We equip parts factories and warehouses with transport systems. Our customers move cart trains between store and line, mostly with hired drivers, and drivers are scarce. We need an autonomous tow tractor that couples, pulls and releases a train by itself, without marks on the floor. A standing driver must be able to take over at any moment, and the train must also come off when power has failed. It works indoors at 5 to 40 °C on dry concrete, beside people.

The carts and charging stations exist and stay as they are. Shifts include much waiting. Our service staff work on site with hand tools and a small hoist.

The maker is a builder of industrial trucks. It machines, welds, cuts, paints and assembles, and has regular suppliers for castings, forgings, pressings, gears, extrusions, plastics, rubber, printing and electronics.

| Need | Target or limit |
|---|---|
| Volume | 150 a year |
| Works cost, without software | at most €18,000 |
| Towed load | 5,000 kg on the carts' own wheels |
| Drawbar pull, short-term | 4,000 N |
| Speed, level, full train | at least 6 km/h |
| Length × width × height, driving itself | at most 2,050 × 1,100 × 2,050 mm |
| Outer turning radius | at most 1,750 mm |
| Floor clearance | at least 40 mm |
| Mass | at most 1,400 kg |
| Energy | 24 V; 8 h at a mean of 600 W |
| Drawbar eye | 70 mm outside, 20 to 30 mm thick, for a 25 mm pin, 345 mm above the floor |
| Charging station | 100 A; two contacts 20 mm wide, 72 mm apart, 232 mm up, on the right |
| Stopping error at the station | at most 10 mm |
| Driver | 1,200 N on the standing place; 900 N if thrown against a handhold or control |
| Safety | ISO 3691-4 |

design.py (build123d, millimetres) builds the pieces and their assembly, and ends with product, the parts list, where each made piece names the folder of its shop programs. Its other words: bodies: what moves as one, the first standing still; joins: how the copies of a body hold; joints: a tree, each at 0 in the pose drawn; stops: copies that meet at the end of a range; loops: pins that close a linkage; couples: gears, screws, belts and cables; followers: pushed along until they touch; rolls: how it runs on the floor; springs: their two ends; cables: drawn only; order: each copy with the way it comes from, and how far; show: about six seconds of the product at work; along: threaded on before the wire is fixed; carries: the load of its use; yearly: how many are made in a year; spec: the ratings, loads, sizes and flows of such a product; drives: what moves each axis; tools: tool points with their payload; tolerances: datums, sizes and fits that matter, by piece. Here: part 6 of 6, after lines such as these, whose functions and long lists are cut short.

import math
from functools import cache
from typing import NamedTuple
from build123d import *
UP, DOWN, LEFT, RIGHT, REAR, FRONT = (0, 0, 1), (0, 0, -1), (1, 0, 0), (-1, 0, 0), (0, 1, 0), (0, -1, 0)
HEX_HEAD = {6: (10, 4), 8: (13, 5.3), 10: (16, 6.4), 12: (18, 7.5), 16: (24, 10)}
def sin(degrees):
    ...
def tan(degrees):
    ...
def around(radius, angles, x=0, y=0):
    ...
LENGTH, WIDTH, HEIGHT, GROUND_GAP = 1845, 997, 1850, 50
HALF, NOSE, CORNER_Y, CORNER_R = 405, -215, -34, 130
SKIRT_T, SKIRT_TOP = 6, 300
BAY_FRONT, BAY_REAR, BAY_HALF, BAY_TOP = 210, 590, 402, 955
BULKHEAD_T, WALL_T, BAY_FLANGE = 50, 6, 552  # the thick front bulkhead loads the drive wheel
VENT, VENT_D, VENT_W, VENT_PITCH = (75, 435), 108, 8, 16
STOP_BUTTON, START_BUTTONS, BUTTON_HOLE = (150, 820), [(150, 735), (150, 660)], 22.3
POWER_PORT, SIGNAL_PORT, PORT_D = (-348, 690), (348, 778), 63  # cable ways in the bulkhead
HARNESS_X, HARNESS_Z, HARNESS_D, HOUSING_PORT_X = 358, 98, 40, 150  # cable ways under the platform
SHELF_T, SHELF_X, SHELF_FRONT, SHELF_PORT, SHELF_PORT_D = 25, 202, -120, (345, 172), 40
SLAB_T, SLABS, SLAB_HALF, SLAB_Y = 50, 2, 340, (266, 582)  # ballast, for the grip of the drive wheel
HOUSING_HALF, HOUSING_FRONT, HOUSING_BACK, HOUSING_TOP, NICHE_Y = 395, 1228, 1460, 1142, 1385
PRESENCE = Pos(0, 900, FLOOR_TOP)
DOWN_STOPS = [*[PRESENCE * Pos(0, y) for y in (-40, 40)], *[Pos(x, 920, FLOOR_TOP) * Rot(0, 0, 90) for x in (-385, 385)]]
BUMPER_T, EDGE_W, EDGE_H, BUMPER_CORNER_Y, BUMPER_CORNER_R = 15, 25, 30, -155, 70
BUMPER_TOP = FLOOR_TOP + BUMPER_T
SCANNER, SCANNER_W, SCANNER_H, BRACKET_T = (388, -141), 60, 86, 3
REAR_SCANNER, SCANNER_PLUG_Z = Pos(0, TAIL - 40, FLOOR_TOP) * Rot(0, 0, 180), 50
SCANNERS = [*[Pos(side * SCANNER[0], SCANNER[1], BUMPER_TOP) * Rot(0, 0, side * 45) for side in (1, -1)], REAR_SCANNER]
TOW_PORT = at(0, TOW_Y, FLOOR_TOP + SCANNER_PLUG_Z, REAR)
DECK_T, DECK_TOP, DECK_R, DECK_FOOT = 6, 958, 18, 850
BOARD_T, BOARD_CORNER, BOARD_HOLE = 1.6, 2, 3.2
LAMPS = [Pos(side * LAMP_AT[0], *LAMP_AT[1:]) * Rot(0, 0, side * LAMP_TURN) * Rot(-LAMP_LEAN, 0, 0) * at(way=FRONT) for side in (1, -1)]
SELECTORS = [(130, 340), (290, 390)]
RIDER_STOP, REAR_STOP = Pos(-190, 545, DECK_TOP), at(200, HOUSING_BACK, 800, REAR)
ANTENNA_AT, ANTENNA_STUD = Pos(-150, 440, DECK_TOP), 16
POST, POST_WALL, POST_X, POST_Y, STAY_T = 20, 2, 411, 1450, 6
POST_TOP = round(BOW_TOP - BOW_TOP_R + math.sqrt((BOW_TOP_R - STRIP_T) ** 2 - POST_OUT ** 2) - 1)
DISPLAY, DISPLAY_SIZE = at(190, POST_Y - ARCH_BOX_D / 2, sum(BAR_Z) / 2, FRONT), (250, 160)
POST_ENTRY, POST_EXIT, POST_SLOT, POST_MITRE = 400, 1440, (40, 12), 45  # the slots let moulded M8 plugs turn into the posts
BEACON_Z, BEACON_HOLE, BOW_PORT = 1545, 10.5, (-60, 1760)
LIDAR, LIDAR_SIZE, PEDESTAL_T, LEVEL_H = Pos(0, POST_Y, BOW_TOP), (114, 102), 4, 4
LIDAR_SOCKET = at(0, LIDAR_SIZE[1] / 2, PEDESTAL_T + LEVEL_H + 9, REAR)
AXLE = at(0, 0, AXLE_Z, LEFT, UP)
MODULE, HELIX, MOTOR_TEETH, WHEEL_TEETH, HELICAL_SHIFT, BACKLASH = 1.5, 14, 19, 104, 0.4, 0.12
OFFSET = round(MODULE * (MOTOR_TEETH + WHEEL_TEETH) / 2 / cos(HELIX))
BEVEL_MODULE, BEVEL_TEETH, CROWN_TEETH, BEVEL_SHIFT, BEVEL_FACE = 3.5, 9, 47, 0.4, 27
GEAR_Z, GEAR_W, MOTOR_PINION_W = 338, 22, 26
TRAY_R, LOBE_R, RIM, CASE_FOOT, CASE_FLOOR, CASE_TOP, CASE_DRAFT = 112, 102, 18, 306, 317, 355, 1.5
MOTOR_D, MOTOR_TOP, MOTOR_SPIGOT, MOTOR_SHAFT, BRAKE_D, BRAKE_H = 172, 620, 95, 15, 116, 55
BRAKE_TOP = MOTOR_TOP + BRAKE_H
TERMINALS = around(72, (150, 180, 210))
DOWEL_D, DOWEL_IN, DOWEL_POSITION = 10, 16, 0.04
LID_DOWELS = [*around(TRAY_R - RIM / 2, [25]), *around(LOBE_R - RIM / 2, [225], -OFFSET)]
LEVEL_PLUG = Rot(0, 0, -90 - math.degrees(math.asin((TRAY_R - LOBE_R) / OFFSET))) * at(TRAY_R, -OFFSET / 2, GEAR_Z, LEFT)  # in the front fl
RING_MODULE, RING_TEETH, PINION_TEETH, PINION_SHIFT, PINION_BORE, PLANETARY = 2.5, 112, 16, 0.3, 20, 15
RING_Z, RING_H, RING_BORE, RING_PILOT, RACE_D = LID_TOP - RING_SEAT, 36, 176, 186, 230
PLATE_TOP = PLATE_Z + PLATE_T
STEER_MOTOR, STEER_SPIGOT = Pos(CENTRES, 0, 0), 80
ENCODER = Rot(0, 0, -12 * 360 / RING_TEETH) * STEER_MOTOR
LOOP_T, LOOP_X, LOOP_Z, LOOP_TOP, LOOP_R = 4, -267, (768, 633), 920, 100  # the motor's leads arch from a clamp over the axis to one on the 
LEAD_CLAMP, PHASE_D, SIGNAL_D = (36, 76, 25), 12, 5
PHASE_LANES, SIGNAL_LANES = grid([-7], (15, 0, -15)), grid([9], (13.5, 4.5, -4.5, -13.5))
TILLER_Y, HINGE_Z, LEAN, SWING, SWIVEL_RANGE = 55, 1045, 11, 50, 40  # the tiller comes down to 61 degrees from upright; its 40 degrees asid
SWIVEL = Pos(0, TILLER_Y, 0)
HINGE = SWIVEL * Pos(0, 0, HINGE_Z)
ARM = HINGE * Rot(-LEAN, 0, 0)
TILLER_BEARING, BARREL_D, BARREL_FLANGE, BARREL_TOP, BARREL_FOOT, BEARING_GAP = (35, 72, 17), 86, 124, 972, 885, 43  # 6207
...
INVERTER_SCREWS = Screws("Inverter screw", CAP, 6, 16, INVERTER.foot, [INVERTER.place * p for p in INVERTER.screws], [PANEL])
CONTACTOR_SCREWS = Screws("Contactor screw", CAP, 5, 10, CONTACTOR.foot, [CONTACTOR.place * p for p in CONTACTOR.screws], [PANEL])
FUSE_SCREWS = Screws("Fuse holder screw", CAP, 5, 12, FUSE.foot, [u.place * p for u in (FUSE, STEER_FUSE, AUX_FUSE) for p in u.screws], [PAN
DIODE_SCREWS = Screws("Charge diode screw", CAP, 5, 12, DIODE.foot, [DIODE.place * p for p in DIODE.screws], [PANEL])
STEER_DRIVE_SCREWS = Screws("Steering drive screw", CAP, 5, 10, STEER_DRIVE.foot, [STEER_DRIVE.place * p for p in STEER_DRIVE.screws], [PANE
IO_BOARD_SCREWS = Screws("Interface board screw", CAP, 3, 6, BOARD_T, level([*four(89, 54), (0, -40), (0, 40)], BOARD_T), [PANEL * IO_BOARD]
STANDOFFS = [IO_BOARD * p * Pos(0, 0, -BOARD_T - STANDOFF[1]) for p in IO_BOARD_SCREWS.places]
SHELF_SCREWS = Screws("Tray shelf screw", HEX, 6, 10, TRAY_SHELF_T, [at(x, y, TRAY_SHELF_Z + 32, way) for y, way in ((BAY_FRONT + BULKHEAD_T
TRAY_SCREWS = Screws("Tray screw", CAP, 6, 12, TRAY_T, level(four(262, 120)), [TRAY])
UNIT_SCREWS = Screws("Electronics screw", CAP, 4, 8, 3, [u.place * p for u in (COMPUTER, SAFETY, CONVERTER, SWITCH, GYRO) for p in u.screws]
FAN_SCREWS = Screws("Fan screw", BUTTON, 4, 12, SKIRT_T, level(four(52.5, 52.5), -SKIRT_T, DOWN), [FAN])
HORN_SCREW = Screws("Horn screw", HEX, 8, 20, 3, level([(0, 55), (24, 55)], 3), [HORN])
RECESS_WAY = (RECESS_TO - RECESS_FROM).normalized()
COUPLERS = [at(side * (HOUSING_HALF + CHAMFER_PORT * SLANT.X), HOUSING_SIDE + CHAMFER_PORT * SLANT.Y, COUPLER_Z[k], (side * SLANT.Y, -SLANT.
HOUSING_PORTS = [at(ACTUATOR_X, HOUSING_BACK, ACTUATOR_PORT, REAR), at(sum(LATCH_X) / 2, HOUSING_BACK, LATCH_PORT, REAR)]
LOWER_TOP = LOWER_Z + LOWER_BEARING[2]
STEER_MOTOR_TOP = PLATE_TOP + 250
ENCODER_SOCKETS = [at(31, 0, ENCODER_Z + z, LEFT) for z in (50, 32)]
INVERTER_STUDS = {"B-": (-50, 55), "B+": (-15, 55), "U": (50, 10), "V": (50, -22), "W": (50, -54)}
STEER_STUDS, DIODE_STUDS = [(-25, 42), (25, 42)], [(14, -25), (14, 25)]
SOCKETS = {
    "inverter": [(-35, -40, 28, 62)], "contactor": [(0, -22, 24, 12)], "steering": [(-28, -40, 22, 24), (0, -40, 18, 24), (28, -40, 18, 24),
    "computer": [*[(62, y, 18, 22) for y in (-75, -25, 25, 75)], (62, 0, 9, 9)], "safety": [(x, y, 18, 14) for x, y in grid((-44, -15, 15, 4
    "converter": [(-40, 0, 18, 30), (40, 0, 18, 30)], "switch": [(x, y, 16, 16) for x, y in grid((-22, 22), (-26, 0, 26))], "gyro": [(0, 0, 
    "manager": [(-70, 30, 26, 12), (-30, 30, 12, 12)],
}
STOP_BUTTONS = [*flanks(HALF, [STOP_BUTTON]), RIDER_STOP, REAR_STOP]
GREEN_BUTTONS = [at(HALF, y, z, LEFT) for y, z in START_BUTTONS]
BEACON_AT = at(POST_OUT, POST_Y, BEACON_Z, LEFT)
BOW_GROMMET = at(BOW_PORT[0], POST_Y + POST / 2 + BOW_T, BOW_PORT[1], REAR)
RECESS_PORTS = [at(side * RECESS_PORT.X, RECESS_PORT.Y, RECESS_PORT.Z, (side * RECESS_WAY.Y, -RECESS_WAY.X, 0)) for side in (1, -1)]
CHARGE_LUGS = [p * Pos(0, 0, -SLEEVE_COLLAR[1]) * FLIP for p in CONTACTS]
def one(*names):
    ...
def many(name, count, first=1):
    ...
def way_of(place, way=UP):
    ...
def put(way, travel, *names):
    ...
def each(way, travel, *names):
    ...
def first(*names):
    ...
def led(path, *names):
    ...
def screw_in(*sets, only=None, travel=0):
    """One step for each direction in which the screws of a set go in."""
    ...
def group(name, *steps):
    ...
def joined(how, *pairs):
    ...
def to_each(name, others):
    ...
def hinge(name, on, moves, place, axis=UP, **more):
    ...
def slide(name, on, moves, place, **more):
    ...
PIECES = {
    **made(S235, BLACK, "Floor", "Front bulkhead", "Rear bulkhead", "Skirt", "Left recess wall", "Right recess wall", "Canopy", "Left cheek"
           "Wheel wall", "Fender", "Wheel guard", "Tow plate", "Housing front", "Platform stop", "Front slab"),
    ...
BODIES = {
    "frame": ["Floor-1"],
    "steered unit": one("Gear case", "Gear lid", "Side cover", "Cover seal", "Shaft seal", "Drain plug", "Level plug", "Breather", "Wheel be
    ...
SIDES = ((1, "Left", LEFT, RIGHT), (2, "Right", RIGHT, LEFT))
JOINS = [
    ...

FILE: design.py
    *joined("press", *to_each("Rear hub-1", many("Rear bearing outer", 2)), *to_each("Rear hub-2", many("Rear bearing outer", 2, 3)),
            *to_each("Gear case", ["Wheel bearing cup", "Pinion bearing cup", "Shaft seal", "Dowel-1", "Dowel-2"]), ("Side cover", "Taper bearing cup"), ("Gear lid", "Top bearing cup"),
            *to_each("Wheel shaft", ["Wheel bearing cone", "Taper bearing cone"]), *to_each("Bevel shaft", ["Pinion bearing cone", "Helical wheel", "Top bearing cone"]), ("Right shelf", "Dowel-3"), ("Left shelf", "Dowel-4"),
            *to_each("Encoder shaft", many("Encoder bearing inner", 2)), *to_each("Tiller spindle", [*many("Tiller bearing inner", 2), "Swivel peg-3"]),
            *to_each("Tiller housing", [*many("Tiller bearing outer", 2), *many("Swivel peg", 2)]), *to_each("Hinge boss", many("Hinge bush", 2)),
            ("Left arch post", "Cable bush-1"), ("Right arch post", "Cable bush-2"), ("Arch box front", "Cable bush-3")),
]

JOINTS = [
    hinge("steering", "frame", "steered unit", Pos(0, 0, RING_Z), range=[-90, 90]),
    hinge("drive wheel", "steered unit", "drive wheel", AXLE),
    hinge("bevel shaft", "steered unit", "bevel shaft", Pos(-OFFSET, 0, GEAR_Z)),
    hinge("traction rotor", "steered unit", "traction rotor", Pos(0, 0, GEAR_Z)),
    hinge("steering pinion", "frame", "steering pinion", STEER_MOTOR * Pos(0, 0, RING_Z)),
    hinge("encoder pinion", "frame", "encoder pinion", ENCODER * Pos(0, 0, RING_Z)),
    hinge("left wheel", "frame", "left wheel", REAR_WHEELS[0]),
    hinge("right wheel", "frame", "right wheel", REAR_WHEELS[1], DOWN),
    hinge("tiller swivel", "frame", "tiller yoke", SWIVEL * Pos(0, 0, BARREL_TOP), range=[-SWIVEL_RANGE, SWIVEL_RANGE], holds_by=one("Friction washer", "Tiller housing")),
    hinge("tiller hinge", "tiller yoke", "tiller arm", HINGE, RIGHT, range=[0, SWING], holds_by=one("Gas spring rod", "Gas spring cylinder")),
    hinge("gas spring foot", "tiller yoke", "gas rod", Pos(GAS_FROM), RIGHT),
    slide("gas spring", "gas rod", "gas cylinder", GAS, range=[-40, 1]),
    hinge("throttle", "tiller arm", "throttle", ARM * THROTTLE, LEFT, range=[-THROTTLE_RANGE, THROTTLE_RANGE], holds_by=one("Throttle", "Throttle rotor")),
    slide("hitch lock", "frame", "lock bolt", LATCH, axis=RIGHT, range=[0, LATCH_STROKE]),
    hinge("lock lever", "frame", "lock lever", LEVER, range=[0, LEVER_SWING]),
    slide("hitch lift", "frame", "lift fork", ACTUATOR, range=[0, LIFT], after={"hitch lock": LATCH_STROKE}),
    slide("hitch pin", "frame", "hitch pin", HITCH * Pos(0, 0, COLLAR_Z), range=[0, PIN_TRAVEL], after={"hitch lock": LATCH_STROKE}),
]

ALONG_ARM, BEHIND_ARM, BEFORE_ARM = way_of(ARM), way_of(ARM, REAR), way_of(ARM, FRONT)
PLUS_POLE = 2 * CELLS - 2  # joined last, once the fuse stands over the cells
OTHER_POLES = [k for k in range(2 * CELLS) if k != PLUS_POLE]
ORDER = [
    first("Floor"), put(UP, 30, *many("Platform stop", len(DOWN_STOPS))), *each(UP, 950, "Front bulkhead", "Rear bulkhead"), put(UP, 300, "Left recess wall", "Right recess wall"), put(UP, 300, "Skirt"),
    *[step for k, side, out, _ in SIDES for step in (
        put((out[0] * RECESS_WAY.Y, -RECESS_WAY.X, 0), 300, f"Canopy-{k}"), put(out, 100, f"{side} cheek"), *each(UP, 700, *[f"Front slab-{n}" for n in ((3, 2, 1), (5, 4))[k - 1]], f"{side} shelf"),
        *each(out, 150, f"Wheel wall-{k}", f"Fender-{k}", f"Wheel guard-{k}", f"Sill-{k}"))],
    *each(UP, 1200, "Tow plate", "Housing front"), put(REAR, 300, "Housing back"), put(UP, 100, "Housing roof"),
    put(FRONT, 60, "Bulkhead grommet-1", "Bulkhead grommet-2"), put(REAR, 20, "Harness grommet-1"), put(FRONT, 20, "Harness grommet-2"), put(REAR, 30, "Tow plate grommet"),
    *[put(way_of(place), 25, f"{name}-{k + 1}") for name, ports in (("Small grommet", HOUSING_PORTS), ("Recess grommet", RECESS_PORTS), ("Coupler", COUPLERS)) for k, place in enumerate(ports)],
    put(UP, 35, *many("Shelf grommet", 2)),
    *each(UP, 950, *many("Ballast slab", SLABS)), put(UP, 30, *many("Ballast washer", 4)), *screw_in(SLAB_BOLTS),
    *[group(f"scanner {k + 1}", first(f"Scanner bracket-{k + 1}"), put(way_of(place, FRONT), 80, f"Safety scanner-{k + 1}"), *screw_in(SCANNER_SCREWS, only=[2 * k, 2 * k + 1])) for k, place in enumerate(SCANNERS)],
    group("bumper", first("Bumper plate"), put(FRONT, 400, "Bumper edge"), *each(UP, 30, "@scanner 1", "@scanner 2"), *screw_in(BRACKET_SCREWS, only=range(4))),
    put(FRONT, 400, "@bumper"), *screw_in(BUMPER_SCREWS, travel=300),
    group("charge block", first("Charge block"), put(LEFT, 60, *many("Contact sleeve", 2)), put(RIGHT, 20, *many("Charge contact", 2)), *screw_in(CONTACT_SCREWS)), put(RIGHT, 40, "@charge block"),
    put(RIGHT, 40, *many("Washer", 2)), *screw_in(CHARGE_SCREWS), *[led([(300, 0, 0), (0, 0, 750)], *many(name, 2)) for name in ("Charge lug", "Contact washer", "Contact nut")],

    *[step for k, side, out, back in SIDES for step in (
        group(f"{side.lower()} rear wheel", first(f"Rear hub-{k}"), {"put": [f"Rear tyre-{k}"], "in_place": "poured"}, put(out, 40, f"Rear bearing inner-{2 * k - 1}", f"Rear bearing outer-{2 * k - 1}"),
              put(back, 80, f"Axle spacer-{k}"), put(back, 40, f"Rear bearing inner-{2 * k}", f"Rear bearing outer-{2 * k}"), put(out, 20, f"Axle ring-{2 * k - 1}"), put(back, 20, f"Axle ring-{2 * k}")),
        put(DOWN, 260, f"@{side.lower()} rear wheel"), put(out, 140, f"Rear axle-{k}"))],
    *screw_in(AXLE_SCREWS),

    group("drive unit",
          first("Gear case"), put(UP, 120, "Pinion bearing cup"), put(RIGHT, 140, "Wheel bearing cup"), put(LEFT, 20, "Shaft seal"), put(UP, 30, "Dowel-1", "Dowel-2"), put(way_of(LEVEL_PLUG), 15, "Level plug"),
          group("bevel shaft", first("Bevel shaft"), *each(DOWN, 80, "Pinion shim", "Pinion bearing cone"), put(RIGHT, 30, "Helical wheel key"), *each(UP, 60, "Helical wheel", "Gear ring", "Top shim", "Grease ring", "Top bearing cone")),
          put(UP, 180, "@bevel shaft"), group("gear lid", first("Gear lid"), put(DOWN, 30, "Top bearing cup")), put(UP, 40, "@gear lid"), *screw_in(CASE_SCREWS, LID_STOP), put(UP, 20, "Breather"),
          put(LEFT, 280, "Wheel shaft"), *each(RIGHT, 170, "Wheel bearing cone", "Crown shim", "Shaft spacer"),
          *each(RIGHT, 130, "Crown wheel", "Crown ring", "Bearing shim", "Taper bearing cone", "Shaft washer"), *screw_in(SHAFT_SCREW),
          group("side cover", first("Side cover"), put(LEFT, 30, "Taper bearing cup"), put(LEFT, 20, "Cover seal"), put(RIGHT, 20, "Drain plug")), put(RIGHT, 80, "@side cover"), *screw_in(COVER_SCREWS),
          group("drive wheel", first("Drive hub"), {"put": ["Drive tyre-1"], "in_place": "poured"}), put(LEFT, 170, "@drive wheel"), *screw_in(WHEEL_BOLTS),
          put(UP, 40, "Toothed ring", "Inner race"), *screw_in(RING_SCREWS),
          group("drive plate", first("Drive plate"), put(DOWN, 20, *many("Stop sleeve", 2)), *screw_in(PLATE_STOP_SCREWS)), put(UP, 60, "@drive plate"), *screw_in(RACE_SCREWS),
          group("motor", first("Traction motor", "Traction rotor"), put(LEFT, 20, "Motor key"), *each(DOWN, 40, "Motor pinion", "Motor washer"), *screw_in(MOTOR_END_SCREW),
                put(LEFT, 20, "Key-1"), put(UP, 80, "Brake", "Brake disc"), *screw_in(BRAKE_SCREWS), put(UP, 20, "Target disc"), *screw_in(TARGET_SCREW), put(UP, 40, "Speed sensor"), *screw_in(PICKUP_SCREWS)),
          {**led([(0, 0, 30), (0, 0, 110)], "@motor"), "lead": math.pi * MODULE * MOTOR_TEETH / sin(HELIX), "at": [0, 0, GEAR_Z]}, *screw_in(MOTOR_SCREWS),
          group("motor bracket", first("Motor bracket"), put(RIGHT, 20, "Lead clamp-1"), *screw_in(LEAD_SCREWS, only=[0, 1])), put(UP, 100, "@motor bracket"), *screw_in(MAST_SCREWS),
          group("steering motor", first("Steering motor", "Steering output"), put(LEFT, 20, "Key-2"), *each(DOWN, 40, "Steering pinion-1", "Pinion washer-1"), *screw_in(PINION_SCREWS, only=[0])),
          put(UP, 100, "@steering motor"), *screw_in(STEER_SCREWS),
          group("encoder shaft", first("Encoder shaft"), *[put(UP, 60, f"Encoder bearing inner-{k}", f"Encoder bearing outer-{k}") for k in (1, 2)], put(way_of(ENCODER, RIGHT), 60, "Clip-1")),
          group("encoder block", first("Encoder block"), put(UP, 110, "@encoder shaft"), put(way_of(ENCODER, LEFT), 20, "Key-3"), *each(DOWN, 40, "Steering pinion-2", "Pinion washer-2"), *screw_in(PINION_SCREWS, only=[1])),
          put(UP, 100, "@encoder block"), put(UP, 50, "Bearing keeper"), *screw_in(BLOCK_SCREWS), put(UP, 50, "Steering encoder", "Encoder hub"), *screw_in(ENCODER_SCREWS, ENCODER_GRUB)),
    put(UP, 30, "Dowel-3", "Dowel-4"), put(UP, 1000, "@drive unit"), *screw_in(PLATE_BOLTS), put(UP, 450, "Charge diode"), *screw_in(DIODE_SCREWS), put(UP, 600, "Fan"), *screw_in(FAN_SCREWS), put(UP, 60, "Horn"), *screw_in(HORN_SCREW),
    group("cable guide", first("Cable guide"), put(LEFT, 20, "Lead clamp-2"), *screw_in(LEAD_SCREWS, only=[2, 3])), put(UP, 550, "@cable guide"), *screw_in(LOOP_SCREWS),

    group("controller plate", first("Controller plate"), put(FRONT, 30, "Traction inverter", "Main contactor", "Main fuse", "Steering fuse", "Auxiliary fuse", "Steering drive", *many("Standoff", len(STANDOFFS))),
          *screw_in(INVERTER_SCREWS, CONTACTOR_SCREWS, FUSE_SCREWS, STEER_DRIVE_SCREWS), put(FRONT, 30, "Interface board"), *screw_in(IO_BOARD_SCREWS),
          put(FRONT, 60, "Fuse link"), *[put(FRONT, 20, *many(name, 3, 7)) for name in ("Contact washer", "Contact nut")]),
    put(UP, 600, "@controller plate"), *screw_in(PANEL_SCREWS, travel=200),
    put(LEFT, 50, "Stop button-1", "Start button-1", "Start button-2"), put(RIGHT, 50, "Stop button-2"), put(RIGHT, 40, "Button nut-1", "Button nut-3", "Button nut-4"), put(LEFT, 40, "Button nut-2"),

    group("battery", first("Battery case"), put(UP, 350, "Battery end", "Battery lead end"), put(UP, 350, "Cell liner"),
          group("cell stack", first("Cell clamp-2"), *each(LEFT, 30, "Separator-1", *[f"{name}-{k + 1 + n}" for k in range(CELLS) for n, name in enumerate(("Cell", "Separator"))], "Cell clamp-1"),
                put(LEFT, TIE_L + 10, *many("Tie rod", 4)), put(LEFT, 20, *many("Tie nut", 4)), put(RIGHT, 20, *many("Tie nut", 4, 5))), put(UP, 350, "@cell stack"), *screw_in(CLAMP_SCREWS),
          put(RIGHT, 30, *many("Cable gland", 2), "Coupler-4"), put(LEFT, 20, *many("Gland nut", 2)),
          put(UP, 130, *many("Busbar", CELLS - 1), "Cable lug"), put(UP, 130, *[f"Pole washer-{k + 1}" for k in OTHER_POLES]), *screw_in(POLE_SCREWS, only=OTHER_POLES),
          group("battery bridge", first("Battery bridge"), put(UP, 20, "Battery manager", "Battery fuse"), *screw_in(MANAGER_SCREWS)), put(UP, 230, "@battery bridge"), *screw_in(BRIDGE_SCREWS),
          put(UP, 130, "Pole link", "Manager link", "Manager lug"), put(UP, 130, f"Pole washer-{PLUS_POLE + 1}", *many("Contact washer", 4, 3)), *screw_in(POLE_SCREWS, only=[PLUS_POLE]), put(UP, 60, *many("Contact nut", 4, 3)),
          put(UP, 200, "Battery lid"), *screw_in(PACK_LID_SCREWS)),
    put(REAR, 40, "Battery plug"), *screw_in(PLUG_SCREWS), put(LEFT, 800, "@battery"), *screw_in(LOCK_SCREWS),
    group("tray shelf", first("Tray shelf"), put(UP, 30, *many("Tray damper", 4)), put(DOWN, 15, *many("Damper nut", 4))), put(UP, 260, "@tray shelf"), *screw_in(SHELF_SCREWS),
    group("computer tray", first("Computer tray"), put(UP, 20, "Navigation computer", "Safety controller", "Converter", "Ethernet switch", "Inertial unit"), *screw_in(UNIT_SCREWS)),
    put(UP, 240, "@computer tray"), *screw_in(TRAY_SCREWS),

    group("yoke", first("Tiller spindle"), put(UP, 30, "Yoke ear-1", "Yoke ear-2"), put(FRONT, 30, "Stop bar-1"), put(REAR, 40, "Stop bar-2"),
          *[put(way_of(bar), 25, *many("Buffer", 2, 2 * k + 1)) for k, bar in enumerate(STOP_BARS)], put(UP, 30, "Swivel peg-3"),
          put(DOWN, 140, "Tiller bearing inner-2", "Tiller bearing outer-2"), put(DOWN, 125, "Bearing sleeve"), put(DOWN, 80, "Tiller bearing inner-1", "Tiller bearing outer-1")),
    group("arm", first("Tiller arm"), put(ALONG_ARM, 45, "Nut plate"), put(LEFT, 70, "Hinge boss"), put(RIGHT, 25, "Hinge bush-1"), put(LEFT, 25, "Hinge bush-2"),
          put(way_of(GAS, DOWN), 300, "Gas spring rod", "Gas spring cylinder"), put(ALONG_ARM, 110, "Gas spring sleeve-3", "Gas spring sleeve-4"),
          put(LEFT, 80, "Gas spring top pin"), put(BEFORE_ARM, 40, "Gas spring clip-2"), put(LEFT, 35, "Zone switch"), led([(-30, 0, 0), -20 * Vector(ALONG_ARM)], "Zone nut")),
    group("head", first("Head back"), put(BEHIND_ARM, 50, "Horn button"), put(BEFORE_ARM, 60, "Button nut-7"), put(BEFORE_ARM, 40, "Tiller board"), *screw_in(TILLER_BOARD_SCREWS),
          put(BEFORE_ARM, 50, "Throttle", "Throttle rotor"), *screw_in(THROTTLE_SCREWS), put(LEFT, 170, "Throttle shaft")),
    group("deck", first("Deck"), group("rail", first("Grab rail"), put(LEFT, 20, "Rail leg-1"), put(RIGHT, 20, "Rail leg-2")), put(UP, 30, "@rail"), *screw_in(RAIL_SCREWS),
          group("tiller housing", first("Tiller housing"), put(UP, 30, "Swivel peg-1", "Swivel peg-2")), put(UP, 90, "@tiller housing"), *screw_in(BARREL_SCREWS),
          put(UP, 150, "@yoke"), *each(DOWN, 60, "Friction washer", "Pressure washer", "Wave spring", "Circlip"), put(DOWN, 60, "Tiller sensor", "Tiller sensor hub"), *screw_in(SENSOR_SCREWS, SENSOR_GRUB),
          put(ALONG_ARM, 120, "@arm"), put(LEFT, 90, "Hinge pin"), put(FRONT, 60, "Clip-2"), put(ALONG_ARM, 60, "Gas spring sleeve-1", "Gas spring sleeve-2"), put(LEFT, 95, "Gas spring foot pin"), put(FRONT, 80, "Gas spring clip-1"),
          put(LEFT, 80, "Left shroud"), put(RIGHT, 80, "Right shroud"), *screw_in(SHROUD_SCREWS, travel=40), put(BEFORE_ARM, 130, "Head front"), *screw_in(HEAD_SCREWS, NECK_SCREWS),
          put(BEHIND_ARM, 130, "@head"), *screw_in(SHELL_SCREWS, travel=40), put(BEFORE_ARM, 90, "Belly switch"), *screw_in(BELLY_SCREWS),
          put(LEFT, 40, "Thumb lever-1"), put(RIGHT, 40, "Thumb lever-2"), *screw_in(THUMB_SCREWS)),
    put(UP, 150, "@deck"), *screw_in(DECK_SCREWS), put(UP, 60, "Left cover ear", "Right cover ear"), *screw_in(EAR_SCREWS),

    put(UP, 110, *many("Platform mount", 4), "Presence switch"), *screw_in(PRESENCE_SCREWS), put(UP, 1100, "Platform"), *screw_in(PLATFORM_SCREWS, PRESENCE_SETTER), put(UP, 1100, "Mat"),
    group("hoop", first("Hoop"), put(DOWN, 30, "Hoop strut-1", "Hoop strut-2"), put(FRONT, 30, "Hoop strap")), put(REAR, 130, "@hoop"), *screw_in(HOOP_SCREWS),
    group("backrest", first("Backrest plate"), put(REAR, 20, *many("Backrest stud", 2)), put(FRONT, 20, "Backrest pad")), put(FRONT, 200, "@backrest"), *screw_in(PAD_SCREWS), put(REAR, 20, *many("Washer", 2, 5)), put(REAR, 20, *many("Backrest nut", 2)),
    put(REAR, 50, "Stop button-4"), led([(0, -45, 0), (-150, 0, -200), (0, -80, 0)], "Button nut-9"),
    put(REAR, 90, "@scanner 3"), *screw_in(BRACKET_SCREWS, only=[4, 5]),
    group("hitch", first("Hitch plate"), put(REAR, 20, *many("Hitch guide", 2)), put(REAR, 80, *many("Hitch jaw", 2)), *each(FRONT, 40, "Drawbar sensor", "Sensor nut")), put(REAR, 60, "@hitch"), *screw_in(HITCH_BOLTS),
    group("actuator", first("Hitch actuator", "Actuator rod"), put(DOWN, 20, "Lift fork"), *screw_in(FORK_SCREW)), put(REAR, 100, "@actuator"), *screw_in(ACTUATOR_SCREWS),
    *each(UP, 275, "Hitch pin", "Hitch spring"), put(RIGHT, 40, "Hitch lock", "Lock bolt"), *screw_in(LATCH_SCREWS),
    group("lock lever", first("Lever post"), *each(REAR, 20, "Lock lever", "Lever washer")), put(UP, 40, "@lock lever"), *screw_in(LEVER_SCREW),
    put(REAR, 90, "Rod guide-1", "Rod guide-2"), *screw_in(GUIDE_SCREWS), put(UP, 700, "Release rod"), put(UP, 30, "Release knob"),
    put(REAR, 100, "Hitch hood"), *screw_in(HOOD_SCREWS),
    group("arch", first("Crossbar-1"), put(UP, 30, "Arch box"), put(FRONT, 60, "Arch box front"), put(UP, 30, "Crossbar-2"),
          *[step for k, side, out, back in SIDES for step in (put(out, 30, f"{side} arch post"), put(back, 30, f"Arch stay-{k}", f"Arch web-{k}"), put(out, 30, f"Arch brace-{k}"))],
          put(REAR, 30, "Rear bow plate"), put(FRONT, 40, "Bow strip", "Bow soffit"), put(FRONT, 30, "Bow plate"), put(UP, 30, "Pedestal"),
          put(RIGHT, 30, "Cable bush-1"), put(LEFT, 30, "Cable bush-2"), led([(-120, 0, 0), (0, -80, 0)], "Cable bush-3"), put(REAR, 20, "Bow grommet"),
          put(LEFT, 40, "Warning lamp"), led([(-120, 0, 0), (0, -80, 0)], "Lamp nut"), put(FRONT, 60, "Display"), *screw_in(DISPLAY_SCREWS), put(UP, 20, *many("Levelling pad", 3)), put(UP, 20, "Lidar"), *screw_in(LEVEL_SCREWS)),
    put(REAR, 350, "@arch"), *screw_in(ARCH_SCREWS), put(FRONT, 100, "Hatch"), *screw_in(HATCH_SCREWS),

    group("bay lid", first("Bay lid"), put(UP, 50, "Lid handle", "Selector switch-1", "Selector switch-2", "Stop button-3", "Antenna"), *screw_in(HANDLE_SCREWS),
          put(DOWN, 45, "Button nut-5", "Button nut-6", "Button nut-8", "Antenna nut")),
    put(UP, 60, "@bay lid"), *screw_in(LID_SCREWS, LID_BACK_SCREWS),
    *[step for k, _, out, _ in SIDES for step in (group(f"side panel {k}", first(f"Side panel-{k}"), put(out, 30, f"Panel pull-{k}")), put(out, 60, f"@side panel {k}"))], *screw_in(DOOR_SCREWS),
    group("front cover", first("Front cover"), put(UP, 130, "Top cap"), put(REAR, 200, "Left cover hook", "Right cover hook"),
          *[put(way_of(LAMPS[k - 1]), 30, f"{name}-{k}") for k in (1, 2) for name in ("Lamp board", "Lens gasket", "Lens")], *screw_in(LAMP_SCREWS)),
    led([(0, 0, 20), (0, -350, 0)], "@front cover"), put(UP, 20, *many("Washer", 2, 3)), *screw_in(CAP_SCREWS),
]

# ================================================================ cables, all
IO_SOCKETS = {
    **{name: (-70 + 20 * k, 50) for k, name in enumerate(["contactor", "inverter", "right stop", "fan", "horn", "right lamp", "tiller", "left stop"])},
    **{name: (-60 + 24 * k, -50) for k, name in enumerate(["steering", "bumper", "left lamp", "reset", "start", "brake"])},
    **{name: (80, 34 - 22 * k) for k, name in enumerate(["key", "converter", "actuator", "beacon"])},
    "computer": (52, 23), "safety": (46, 1), "drawbar": (52, -21), "safe outputs": (50, -35), "supply": (-82, 16),
}
TILLER_SOCKETS, PLUG_H = {"throttle": (-14, 24), "belly": (1, 24), "horn": (14, 24), "bus": (0, -28), "zone": (16.5, -21)}, 7
BEND, TRUNK_Y, RISER_Y, LANE = 3.05, 150, 556, 8
RED, BLUE, ORANGE, SHEATH = "#b8281e rubber", "#1f3f8f rubber", "#d86a1a rubber", "black rubber"


def on(place, x=0, y=0, z=0):
    return (place * Pos(x, y, z)).position


def lead(d, finish, *route):
    """A cable through these corners, each rounded to three diameters or to its fourth number. At a body's name it hangs free, and goes on fixed to that body."""
    runs, through = [("frame", [])], []
    for p in route:
        runs.append((p, [])) if isinstance(p, str) else runs[-1][1].append((*p, BEND * d))
    for body, corners in [run for run in runs if run[1]]:
        points = [Vector(corner[:3]) for corner in corners]
        ways = [(b - a).normalized() for a, b in zip(points, points[1:])]
        spots = [(points[0], ways[0])]
        for point, corner, a, b in zip(points[1:], corners[1:], ways, ways[1:]):
            back = corner[3] * tan(a.get_angle(b) / 2)
            spots += [(point - a * back, a), (point + b * back, b)]
        through += [[body, [round(v, 2) for v in p], [round(v, 4) for v in way]] for p, way in [*spots, (points[-1], ways[-1])]]
    return {"d": d, "finish": finish, "through": through}


def stud(unit, spot, d=13):
    """Where a cable of that diameter lies on a terminal stud of the controller plate."""
    return on(PANEL * unit.place, *spot, unit.h + STUD_SEAT + d / 2)


def plate_socket(unit, name, k, y, z=0):
    """The mouth of a socket on the controller plate, and a corner in front of it at y."""
    mouth = on(PANEL * unit.place, *SOCKETS[name][k][:2], unit.h + 12) + Vector(0, 0, z)
    return [mouth, Vector(mouth.X, y, mouth.Z)]


def tray_socket(unit, name, k, z, y=0):
    mouth = on(TRAY * unit.place, *SOCKETS[name][k][:2], unit.h + 12) + Vector(0, y, 0)
    return [mouth, Vector(mouth.X, mouth.Y, z)]


def board_socket(name, y=TRUNK_Y):
    mouth = on(PANEL * IO_BOARD, *IO_SOCKETS[name], BOARD_T + PLUG_H)
    return [mouth, Vector(mouth.X, y, mouth.Z)]


def over_the_top(name, lane, x):
    """From the interface board, along the top of the bulkhead, to x."""
    mouth, corner = board_socket(name)
    return [mouth, corner, (corner.X, TRUNK_Y, 850 + LANE * lane), (x, TRUNK_Y, 850 + LANE * lane)]

def signal_port(across, up, y, z):
    """Through the bulkhead from a corner at y, and up to z in the battery bay."""
    x, height, rise = SIGNAL_PORT[0] + LANE * across, SIGNAL_PORT[1] + LANE * up, BAY_FRONT + BULKHEAD_T + 45 - LANE * up
    return [(x, y, height), (x, rise, height), (x, rise, z)]


def harness(angle, z):
    """From height z in the battery bay, down and under the platform, to a corner in the rear housing."""
    (u, v), = around(11.5, [angle])
    x, port, low = HARNESS_X + u, HOUSING_PORT_X + u, HARNESS_Z + v
    return [(x, RISER_Y + v, z), (x, RISER_Y + v, low), (x, 760 + u / 2, low), (port, 960 + u / 2, low), (port, NICHE_Y + 30 - v, low)]


def to_coupler(k):
    return [on(COUPLERS[k], z=-45), on(COUPLERS[k], z=-20)]


def up_the_post(k, y, z):
    """From a coupler's outer end, aslant through the post's slot, and up to z."""
    x = math.copysign(POST_X, COUPLERS[k].position.X)
    return [on(COUPLERS[k], z=12), on(COUPLERS[k], z=32), (x - math.copysign(30, x), POST_Y + y, POST_ENTRY - 14), (x, POST_Y + y, POST_ENTRY + 12), (x, POST_Y + y, z)]


def steering_loop(lane, z, end, knees):
    """From height z up through the fixed clamp, in an arch that nothing holds, and down through the steered clamp to a terminal; knees: the heights of its two bends there.
    The arch is 0.58 m long and ends on the steering axis, so full lock only twists it, by 155 degrees a metre."""
    x, y = lane
    fixed, top = LOOP_X - x, LOOP_TOP + x - SIGNAL_LANES[0][0]
    return [(fixed, y, z), (fixed, y, top, LOOP_R), (fixed + LOOP_R + 5, y, top), "steered unit", (x, y, LOOP_Z[0] + LEAD_CLAMP[2] / 2), *[(*p[:2], knee) for p, knee in zip((lane, end), knees)], end]


def under_loop(x, y, k):
    """From above, along the drive plate behind the motor, to a signal lane of the steering loop."""
    z = PLATE_TOP + 16 - 6 * k
    return [(x, y, z), (LOOP_X - SIGNAL_LANES[k][0], y, z), *steering_loop(SIGNAL_LANES[k], z, *SIGNAL_ENDS[k])]


def from_scanner(side):
    scanner, port = SCANNERS[side < 0], RECESS_PORTS[side < 0]
    return [on(scanner, 0, SCANNER_W / 2 + 14, 50), on(scanner, 0, SCANNER_W / 2 + 40, 50), on(port, z=35) + Vector(0, 0, 2), on(port, z=-45) + Vector(0, 0, 2)]


def lamp_loop(side, z):
    """From height z, a slack loop up to the plug behind a lamp: the cover can stand 350 mm off while it is plugged in."""
    lamp, x = LAMPS[side < 0], side * 365
    return [(x, 0, z), (x, 0, 500), (x, -65, 500), on(lamp, z=-50), on(lamp, z=-PLUG_H)]


def in_pack(*points):
    return [on(BATTERY, *p) for p in points]


def flying_lead(pole, z):
    """From a lug in the pack through its gland, and in a slack loop down to height z, into the plug."""
    start, end = on(BATTERY * PACK_LUGS[pole], 0, LUG_REACH, LUG_AXIS), PLUG_IN[pole]
    x = on(BATTERY * GLANDS[pole], z=GLAND_L + 45).X
    return [start, (x, start.Y, start.Z), (x, start.Y, z), (x, end.Y, z), end - (0, 0, 30), end]


def in_arm(*points):
    return [on(ARM, *p) for p in points]


def tiller_socket(name, rise):
    return [on(ARM * TILLER_BOARD, *TILLER_SOCKETS[name], BOARD_T + z) for z in (PLUG_H, PLUG_H + rise)]


def to_safety(k, z):
    return tray_socket(SAFETY, "safety", k, z)[::-1]


PLUG_IN, PLUG_OUT = [[on(PLUG, end * PLUG_SIZE[0] / 2, pole * POLE_GAP, PLUG_SIZE[2] / 2) for pole in (-1, 1)] for end in (-1, 1)]  # minus, plus
POWER_Z, (SENSE_SOCKET, DATA_SOCKET) = POWER_PORT[1] + 4, [on(MANAGER.place, x, y, MANAGER.h + 12) for x, y, *_ in SOCKETS["manager"]]
MINUS, PLUS, *PHASES = [stud(INVERTER, spot) for spot in INVERTER_STUDS.values()]
FUSE_OUT, FUSE_IN, SWITCH_OUT = *[stud(FUSE, p) for p in FUSE_STUDS], stud(CONTACTOR, CONTACTOR_STUDS[1])
STEER_PLUS, STEER_MINUS = [stud(STEER_DRIVE, p, 7) for p in STEER_STUDS]
STEER_FUSE_IN, STEER_FUSE_OUT, AUX_OUT = stud(STEER_FUSE, FUSE_STUDS[0]), *[stud(fuse, FUSE_STUDS[1], 7) for fuse in (STEER_FUSE, AUX_FUSE)]
DIODE_IN, DIODE_OUT = [stud(DIODE, p, 10) for p in DIODE_STUDS]
CHARGE_MINUS, CHARGE_PLUS = [on(lug, 0, LUG_REACH, LUG_AXIS) for lug in CHARGE_LUGS]
SHELF_WAY = Vector(*SHELF_PORT)
SIGNAL_ENDS = [((24, 40, BRAKE_TOP), (740, 700)), *[((*lane, BRAKE_TOP + 24), ()) for lane in SIGNAL_LANES[1:3]], ((20, -72, MOTOR_TOP), (740, 690))]  # brake, speed twice, the motor's own sensors

# Rails
#   battery, 25.6 V, 250 A, and 480 A for a minute: cells, 300 A fuse at the last pole, manager, plug, slow 250 A fuse, contactor; then traction inverter (410 A peak) and, over an 80 A fuse, steering drive (60 A peak).
#     Manager (300 A) and plug (350 A) bear more than the fuse lets through for long, and 500 A for a minute. Up to the last fuse, leads are 50 mm2 and copper bars 60 mm2.
#   charging, 100 A: contacts, copper sleeves, a diode that keeps them dead from the battery's side, and the main fuse.
#   auxiliary, 25.6 V, 10 A: from its own fuse, which sits on the copper bar behind the main fuse, to the interface board and through the key switch.
#   logic, 24 V, 8 A: isolated converter to computer, safety controller and Ethernet switch; 5 V and 3.3 V are made on the two boards.
# Loads and inputs
#   traction motor: inverter U, V, W (50 mm2); its sensor bearing and temperature sensor, in one lead: the inverter's inputs.
#   brake: fed by an output of the safety controller and returned through the inverter's brake output, so that either can apply it.
#   steering motor, its feedback, the steering encoder's CAN side and the tiller's angle sensor: steering drive.
#   hitch actuator: two relays of the interface board, coils and contacts fed by an output of the safety controller, which is on only at standstill with all stop buttons out.
#   hitch lock: coil and both contacts on the safety controller, which allows only creeping until the bolt is right in the pin's deep groove.
#   lamps, warning lamp, horn and fan: the interface board's low-side switches; drawbar sensor: its input.
#   side stop buttons (two channels), bumper edge, tiller zone switch, start and reset: over the interface board to the safety controller, which feeds the contactor's coil and both drives' enable.
#   three scanners, the rider's and the rear stop button, presence switch, mode selector, both outputs of the speed sensor (a lead each, compared) and the steering encoder's safe channel: safety controller.
#   lidar and display: Ethernet switch, with power. Inertial unit, battery manager and antenna: computer.
#   throttle, belly switch and horn button: tiller board. CAN joins it, the interface board, both drives and the computer.
CABLES = [
    lead(13, BLUE, *flying_lead(0, 290)),
    lead(13, RED, *flying_lead(1, 220)),
    lead(4, SHEATH, *in_pack((CELL_AT[0], POLE_Y, POLE_TOP + POLE_GRIP + HEX_HEAD[6][1]), (CELL_AT[0], POLE_Y, 315), (SENSE_SOCKET.X, SENSE_SOCKET.Y, 315), SENSE_SOCKET)),
    lead(4, SHEATH, *in_pack(DATA_SOCKET, (DATA_SOCKET.X, DATA_SOCKET.Y, 315), (-120, DATA_PORT.position.Y, 315), on(DATA_PORT, z=-60), on(DATA_PORT, z=-20))),
    lead(4, SHEATH, *in_pack(on(DATA_PORT, z=12), on(DATA_PORT, z=45)), (-320, 484, 670), (-320, 484, 880), *tray_socket(COMPUTER, "computer", 3, 880, 6)[::-1]),
    *[lead(13, finish, start, (start.X, start.Y, POWER_Z), (start.X, end.Y, POWER_Z), end) for finish, start, end in zip((BLUE, RED), PLUG_OUT, (MINUS + (-3, 0, 3), FUSE_IN - (4, 0, 1)))],
    lead(13, RED, SWITCH_OUT - (0, 1, 4), (SWITCH_OUT.X + 8, PLUS.Y, 685), PLUS + (3, 0, 3)),
    lead(13, RED, SWITCH_OUT + (4, -1, 0), SWITCH_OUT + (40, -1, 0), STEER_FUSE_IN - (50, 1, 0), STEER_FUSE_IN - (4, 1, 0)),
    lead(10, RED, CHARGE_PLUS, CHARGE_PLUS + (0, 0, 25), (DIODE_IN.X, DIODE_IN.Y, 345), DIODE_IN - (0, 0, 4)),
    lead(10, RED, DIODE_OUT + (0, 0, 4), DIODE_OUT + (0, 0, 28), (-305, 138, 668), (-305, 138, FUSE_OUT.Z), FUSE_OUT - (9, 2.5, 0)),
    lead(10, BLUE, CHARGE_MINUS, CHARGE_MINUS + (0, 0, 30), (-8 - SHELF_WAY.X, SHELF_WAY.Y, 345), (-8 - SHELF_WAY.X, SHELF_WAY.Y, 480), MINUS - (50, 0, 30), MINUS - (4, 0, 2)),
    *[lead(PHASE_D, ORANGE, start - (4, 0, 0), start - (50, 0, 0), *steering_loop(lane, start.Z, (*terminal, MOTOR_TOP + 26), (735, 690))) for start, lane, terminal in zip(PHASES, PHASE_LANES, TERMINALS)],
    lead(SIGNAL_D, SHEATH, *board_socket("brake", 118), *under_loop(IO_BOARD.position.X + IO_SOCKETS["brake"][0], 118, 0)),
    lead(SIGNAL_D, SHEATH, *tray_socket(SAFETY, "safety", 13, 900), *signal_port(2.4, 1.2, 125, 900)[::-1], (310, 125, 700), *under_loop(310, 125, 1)),
    lead(SIGNAL_D, SHEATH, *tray_socket(SAFETY, "safety", 5, 912), *signal_port(1.5, 2.3, 88, 912)[::-1], (320, 110, 690), (320, 132, 600), *under_loop(320, 132, 2)),
    lead(SIGNAL_D, SHEATH, *plate_socket(INVERTER, "inverter", 0, 100, -21), (LOOP_X + 25, SIGNAL_LANES[3][1], 490), *steering_loop(SIGNAL_LANES[3], 490, *SIGNAL_ENDS[3])),

    lead(7, RED, STEER_FUSE_OUT + (4, 0, 0), STEER_FUSE_OUT + (26, 0, 0), STEER_PLUS - (38, 0, 0), STEER_PLUS - (4, 0, 0)),
    lead(7, BLUE, MINUS - (0, 7.5, 0), MINUS - (0, 38, 0), (-200, 104, 665), (STEER_MINUS.X, 104, 665), STEER_MINUS + (0, 0, 35), STEER_MINUS + (0, 0, 4)),
    *[lead(d, finish, on(STEER_MOTOR, x, 58, STEER_MOTOR_TOP - 50), on(STEER_MOTOR, x, 88 + 10 * k, STEER_MOTOR_TOP - 50), *plate_socket(STEER_DRIVE, "steering", k, 106)[::-1]) for k, (d, finish, x) in enumerate([(9, ORANGE, -13), (6, SHEATH, 13)])],
    lead(6, SHEATH, on(ENCODER * ENCODER_SOCKETS[1]), on(ENCODER * ENCODER_SOCKETS[1], z=40), *plate_socket(STEER_DRIVE, "steering", 2, -60)[::-1]),
    lead(5, SHEATH, on(ENCODER * ENCODER_SOCKETS[0]), on(ENCODER * ENCODER_SOCKETS[0], z=40), (275, -60, 560), (300, 90, 700), *signal_port(-2.3, 0.9, 120, 904), *to_safety(0, 904)),
    lead(5, SHEATH, on(SWIVEL, 0, 27, sum(SENSOR_Z) / 2), on(SWIVEL, 0, 50, sum(SENSOR_Z) / 2), (70, 105, SENSOR_Z[0] - 10), (70, 115, 690), (235, 112, 610), *plate_socket(STEER_DRIVE, "steering", 4, 110)[::-1]),

    lead(5, RED, AUX_OUT - (0, 10.5, 0), (AUX_OUT.X, 90, AUX_OUT.Z), *[p - (2, 0, 0) for p in board_socket("supply", 90)[::-1]]),
    lead(5, BLUE, STEER_MINUS - (0, 10.5, 0), STEER_MINUS - (0, 55, 0), (200, 85, 690), *[p + (3, 0, 0) for p in board_socket("supply", 125)[::-1]]),
    lead(5, SHEATH, *over_the_top("contactor", 0, CONTACTOR.place.position.X), (CONTACTOR.place.position.X, 100, 810), *plate_socket(CONTACTOR, "contactor", 0, 100)[::-1]),
    lead(6, SHEATH, *over_the_top("inverter", 1, -305), (-305, 85, 800), (-305, 85, 560), *plate_socket(INVERTER, "inverter", 0, 95, 21)[::-1]),
    lead(5, SHEATH, *over_the_top("right stop", 2, -330), (-330, *STOP_BUTTON), on(STOP_BUTTONS[1], z=-42)),
    lead(4, SHEATH, *over_the_top("fan", 3, -345), (SKIRT_T + 19 - HALF, VENT[0], 780), on(FAN, 0, 0, 19) + (0, 0, 60)),
    lead(4, SHEATH, *over_the_top("horn", 4, 320), on(HORN, z=400), on(HORN, z=46)),
    lead(4, SHEATH, *over_the_top("right lamp", 5, -290), *lamp_loop(-1, 860)),
    lead(5, SHEATH, *over_the_top("left stop", 1, 330), (330, *STOP_BUTTON), on(STOP_BUTTONS[0], z=-42)),
    lead(4, SHEATH, *board_socket("left lamp", 60), *lamp_loop(1, 710)),
    lead(4, SHEATH, *board_socket("start"), on(GREEN_BUTTONS[0], z=-70), on(GREEN_BUTTONS[0], z=-42)),
    lead(4, SHEATH, *board_socket("reset"), on(GREEN_BUTTONS[1], z=-130), on(GREEN_BUTTONS[1], z=-42)),
    lead(6, SHEATH, *board_socket("steering", 135), (185, 122, 610), *plate_socket(STEER_DRIVE, "steering", 3, 122)[::-1]),
    lead(4, SHEATH, (WIDTH / 2 - EDGE_W, -20, BUMPER_TOP + 4), (420, -20, BUMPER_TOP + 4), on(RECESS_PORTS[0], z=25) - (0, 0, 4), on(RECESS_PORTS[0], z=-30) - (0, 0, 4),
         SHELF_WAY + (-8, -6, 126), SHELF_WAY + (-8, -6, 620), *board_socket("bumper", 140)[::-1]),
    lead(6, SHEATH, *from_scanner(1), SHELF_WAY + (-5, 6, 140), SHELF_WAY + (-5, 6, 700), *signal_port(-1, -1.5, SHELF_WAY.Y + 6, 852), *to_safety(12, 852)),
    lead(6, SHEATH, *from_scanner(-1), (-280, 200, 132), (300, 200, 132), SHELF_WAY + (4, 6, 200), SHELF_WAY + (4, 6, 700), *signal_port(0.5, -1.5, SHELF_WAY.Y + 6, 860), *to_safety(8, 860)),
    lead(9, SHEATH, *board_socket("safety", 112), *signal_port(0.3, 0, 112, 872), *to_safety(4, 872)),
    lead(7, SHEATH, *board_socket("safe outputs", 106), *signal_port(-0.2, -2.5, 106, 888), *to_safety(9, 888)),
    lead(6, SHEATH, *board_socket("computer", 126), *signal_port(0.5, 1.3, 126, 884), *tray_socket(COMPUTER, "computer", 0, 884)[::-1]),
    lead(6, SHEATH, *board_socket("key", 160), *signal_port(-0.5, 1.6, 160, 892), (*SELECTORS[0], 892), (*SELECTORS[0], DECK_TOP - 42)),
    lead(7, SHEATH, *board_socket("converter", 146), *signal_port(-1.2, 0.6, 146, 835), *tray_socket(CONVERTER, "converter", 1, 835)[::-1]),
    lead(4, SHEATH, (*SELECTORS[1], DECK_TOP - 42), (*SELECTORS[1], 868), *to_safety(15, 868)),
    lead(5, SHEATH, on(RIDER_STOP, z=-42), on(RIDER_STOP, z=-70), *to_safety(2, DECK_TOP - 70)),
    lead(4, SHEATH, on(ANTENNA_AT, z=-14), on(ANTENNA_AT, z=-50), *tray_socket(COMPUTER, "computer", 4, DECK_TOP - 50)[::-1]),
    lead(6, SHEATH, *tray_socket(CONVERTER, "converter", 0, 848, 9), *tray_socket(COMPUTER, "computer", 3, 848, -5)[::-1]),
    lead(5, SHEATH, *tray_socket(CONVERTER, "converter", 0, 852, -9), *to_safety(3, 852)),
    lead(5, SHEATH, *tray_socket(CONVERTER, "converter", 0, 822), *tray_socket(SWITCH, "switch", 2, 822)[::-1]),
    lead(5, BLUE, *tray_socket(COMPUTER, "computer", 1, 895), *tray_socket(SWITCH, "switch", 0, 895)[::-1]),
    lead(5, BLUE, *tray_socket(SWITCH, "switch", 1, 846), *to_safety(11, 846)),
    lead(4, SHEATH, *tray_socket(GYRO, "gyro", 0, 858), *tray_socket(COMPUTER, "computer", 2, 858)[::-1]),

    # The rear leads are laid and plugged through the hatch; those of the arch part at the couplers, so that it comes off as one.
    lead(4, SHEATH, *to_safety(7, 878)[::-1], *harness(200, 878)[:3], (120, 880, HARNESS_Z), on(PRESENCE, 60, 0, 30), on(PRESENCE, 19, 0, 30)),
    lead(6, SHEATH, *to_safety(14, 864)[::-1], *harness(240, 864), (60, NICHE_Y + 22, TOW_PORT.position.Z), on(TOW_PORT, z=-47), on(REAR_SCANNER, 0, SCANNER_W / 2 + 14, SCANNER_PLUG_Z)),
    lead(5, SHEATH, *to_safety(10, 896)[::-1], *harness(80, 896), (180, NICHE_Y + 17, 300), on(REAR_STOP, z=-58), on(REAR_STOP, z=-42)),
    lead(5, SHEATH, *to_safety(6, 908)[::-1], *harness(120, 908), (-30, NICHE_Y + 18, 280), on(HOUSING_PORTS[1], z=-55), on(HOUSING_PORTS[1], z=45), on(LATCH, sum(LATCH_X) / 2, HOUSING_BACK + 45 - HITCH_Y, 16)),
    lead(6, SHEATH, *board_socket("actuator", 136), *signal_port(1.5, 0.3, 136, 830), *harness(0, 830), (ACTUATOR_X, NICHE_Y + 25, 500), (ACTUATOR_X, NICHE_Y + 25, ACTUATOR_PORT), (ACTUATOR_X, HITCH_Y, ACTUATOR_PORT), on(ACTUATOR, z=ACTUATOR_TOP)),
    lead(4, SHEATH, *board_socket("drawbar", 100), *signal_port(1.5, -0.7, 100, 815), *harness(160, 815), (0, NICHE_Y + 15, 260), on(DRAWBAR, z=-72), on(DRAWBAR, z=-45)),
    lead(4, SHEATH, *board_socket("beacon", 160), *signal_port(-1.5, -0.5, 160, 808), *harness(40, 808), (200, NICHE_Y + 22, 260), *to_coupler(0)),
    lead(5, BLUE, *tray_socket(SWITCH, "switch", 4, 838), *harness(320, 838), (200, NICHE_Y + 36, 230), *to_coupler(1)),
    lead(5, BLUE, *tray_socket(SWITCH, "switch", 5, 822), *harness(280, 822), (110, NICHE_Y + 34, 200), (-200, NICHE_Y + 30, 290), *to_coupler(2)),
    lead(4, SHEATH, *up_the_post(0, -2.5, POST_EXIT - 12), (POST_X - 30, POST_Y - 2.5, POST_EXIT + 14), (POST_X - 50, POST_Y, POST_EXIT + 40), (POST_X - 50, POST_Y, BEACON_Z), on(BEACON_AT, z=-32)),
    lead(5, BLUE, *up_the_post(1, 2.2, POST_EXIT - 12), (POST_X - 30, POST_Y + 2.2, POST_EXIT + 14), on(DISPLAY, 110, -20, -33), on(DISPLAY, 70, -20, -33)),
    lead(5, BLUE, *up_the_post(2, 0, POST_TOP - 13), (-250, POST_Y - 4, 1722), (BOW_PORT[0], POST_Y - 4, BOW_PORT[1]), on(BOW_GROMMET, z=65), on(LIDAR * LIDAR_SOCKET, z=28), on(LIDAR * LIDAR_SOCKET, z=10)),

    lead(5, SHEATH, *board_socket("tiller", 135), on(SWIVEL, z=SPINDLE_FOOT - 30), on(SWIVEL, z=YOKE_Z[1] - 2), "tiller arm", *in_arm((0, -16, 2), (0, -16, ARM_ENDS[1] - 50), (0, 5, ARM_ENDS[1] + 12)), *tiller_socket("bus", 45)[::-1]),
    lead(3, SHEATH, "tiller arm", on(ARM * ZONE_SWITCH, z=-ZONE_L), *in_arm((-10, 0, -ZONE_R), (-10, -16, -12), (-10, -16, ARM_ENDS[1] - 50), (-10, 5, ARM_ENDS[1] + 12)), *tiller_socket("zone", 40)[::-1]),
    lead(3, SHEATH, "tiller arm", *tiller_socket("throttle", 22), *in_arm((-14, 79, 515), (-10, 88, 522), (-10, 88, THROTTLE.position.Z - 14))),
    lead(3, SHEATH, "tiller arm", *tiller_socket("belly", 38), *in_arm((1, 66, 564), (0, GRIP_Y, 564), BELLY.position)),
    lead(3, SHEATH, "tiller arm", *tiller_socket("horn", 32), on(ARM * HORN_BUTTON, 7, 0, -56), on(ARM * HORN_BUTTON, 7, 0, -42)),
]

TRACTION_RATIO = WHEEL_TEETH / MOTOR_TEETH * CROWN_TEETH / BEVEL_TEETH
STEERING_RATIO = PLANETARY * RING_TEETH / PINION_TEETH
product = {
    "name": "Autonomous tow tractor, 5 t",
    "yearly": 150,
    "pieces": PIECES,
    "bodies": BODIES,
    "joins": JOINS,
    "joints": JOINTS,
    "stops": [
        {"joint": "tiller swivel", "at": -SWIVEL_RANGE, "between": one("Swivel peg-3", "Swivel peg-1")},
        {"joint": "tiller swivel", "at": SWIVEL_RANGE, "between": one("Swivel peg-3", "Swivel peg-2")},
        {"joint": "tiller hinge", "at": 0, "between": one("Tiller arm", "Buffer-1")},
        {"joint": "tiller hinge", "at": SWING, "between": one("Tiller arm", "Buffer-3")},
        {"joint": "hitch pin", "at": PIN_TRAVEL, "between": one("Hitch pin", "Rod guide-1")},
    ],
    "loops": [{"between": ["gas cylinder", "tiller arm"], "at": list(GAS_TO), "axis": list(RIGHT)}],
    "couples": [
        {"follows": "bevel shaft", "drive": "drive wheel", "ratio": CROWN_TEETH / BEVEL_TEETH, "between": one("Bevel shaft", "Crown wheel")},
        {"follows": "traction rotor", "drive": "bevel shaft", "ratio": -WHEEL_TEETH / MOTOR_TEETH, "between": one("Motor pinion", "Helical wheel")},
        {"follows": "steering pinion", "drive": "steering", "ratio": -RING_TEETH / PINION_TEETH, "between": one("Steering pinion-1", "Toothed ring")},
        {"follows": "encoder pinion", "drive": "steering", "ratio": -RING_TEETH / PINION_TEETH, "between": one("Steering pinion-2", "Toothed ring")},
    ],
    "followers": [{"joint": "hitch pin", "between": one("Hitch pin", "Lift fork"), "toward": -1}, {"joint": "lock lever", "between": one("Lock lever", "Lock bolt"), "toward": 1}],
    "springs": [{"copy": "Hitch spring-1", "from": ["hitch pin", [0, HITCH_Y, COLLAR_Z + COLLAR_T]], "to": ["frame", [0, HITCH_Y, GUIDE_Z[0]]]}],
    "rolls": {"along": list(FRONT), "wheels": [["drive wheel", "Drive tyre-1"], ["left wheel", "Rear tyre-1"], ["right wheel", "Rear tyre-2"]], "driven_by": "drive wheel"},
    # Motor torque times ratio times efficiency: traction 8.5 and 25 Nm at 3,420 rpm, steering 2.4 and 3.8 Nm at 1,575 rpm.
    "drives": [
        {"joint": "drive wheel", "by": one("Traction motor", "Traction rotor"), "rated": round(8.5 * TRACTION_RATIO * 0.94), "peak": round(25 * TRACTION_RATIO * 0.94), "speed": round(3420 * 6 / TRACTION_RATIO), "brake": True},
        {"joint": "steering", "by": one("Steering motor", "Steering output"), "rated": round(2.4 * STEERING_RATIO * 0.85), "peak": round(3.8 * STEERING_RATIO * 0.85), "speed": round(1575 * 6 / STEERING_RATIO)},
        {"joint": "hitch lift", "by": one("Hitch actuator", "Actuator rod"), "rated": 500, "peak": 500, "speed": 30},
        {"joint": "hitch lock", "by": one("Hitch lock", "Lock bolt"), "rated": 20, "peak": 20, "speed": 80},
    ],
    "tools": [{"on": "Hitch jaw-1", "at": [0, HITCH_Y, HITCH_Z], "payload_kg": 50}],
    "carries": [{"on": ["Mat-1"], "newtons": 1200}, {"on": ["Hitch pin-1"], "newtons": 4000, "way": list(REAR)}],
    # In case and lid alike, the dowel holes are sized in the clamping that bores the bevel shaft's seat.
    "tolerances": {name: {"datums": [[*around(TRAY_R - RIM / 2, [70])[0], CASE_TOP], [-OFFSET, 0, seat_z]], "features": [{"at": [x, y, CASE_TOP + way * DOWEL_D], "position": DOWEL_POSITION} for x, y in LID_DOWELS]}
                   for name, way, seat_z in (("Gear case", -1, LOWER_TOP - 5), ("Gear lid", 1, CASE_TOP + 5))},
    "cables": CABLES,
    "order": ORDER,
    "show": [
        {"move": {"hitch lock": LATCH_STROKE}, "seconds": 0.2},
        {"move": {"hitch lift": LIFT}, "seconds": 0.6},
        {"move": {"drive wheel": -100}, "seconds": 0.8},
        {"move": {"hitch lift": 0}, "seconds": 0.6},
        {"move": {"hitch lock": 0}, "seconds": 0.2},
        {"light": True, "seconds": 0.2},
        {"move": {"tiller hinge": 30, "throttle": 20}, "seconds": 0.6},
        {"move": {"drive wheel": 300}, "seconds": 1.5},
        {"move": {"steering": 72, "tiller swivel": 32, "throttle": 0}, "seconds": 0.8},
        {"move": {"steering": -45, "tiller swivel": -20}, "seconds": 1.2},
        {"move": {"steering": 0, "tiller swivel": 0, "tiller hinge": 0}, "seconds": 0.7},
    ],
    "spec": {"size": [LENGTH, WIDTH, HEIGHT], "grams": 1400000, "volts": 24, "watts": 600, "run_hours": 8},
}
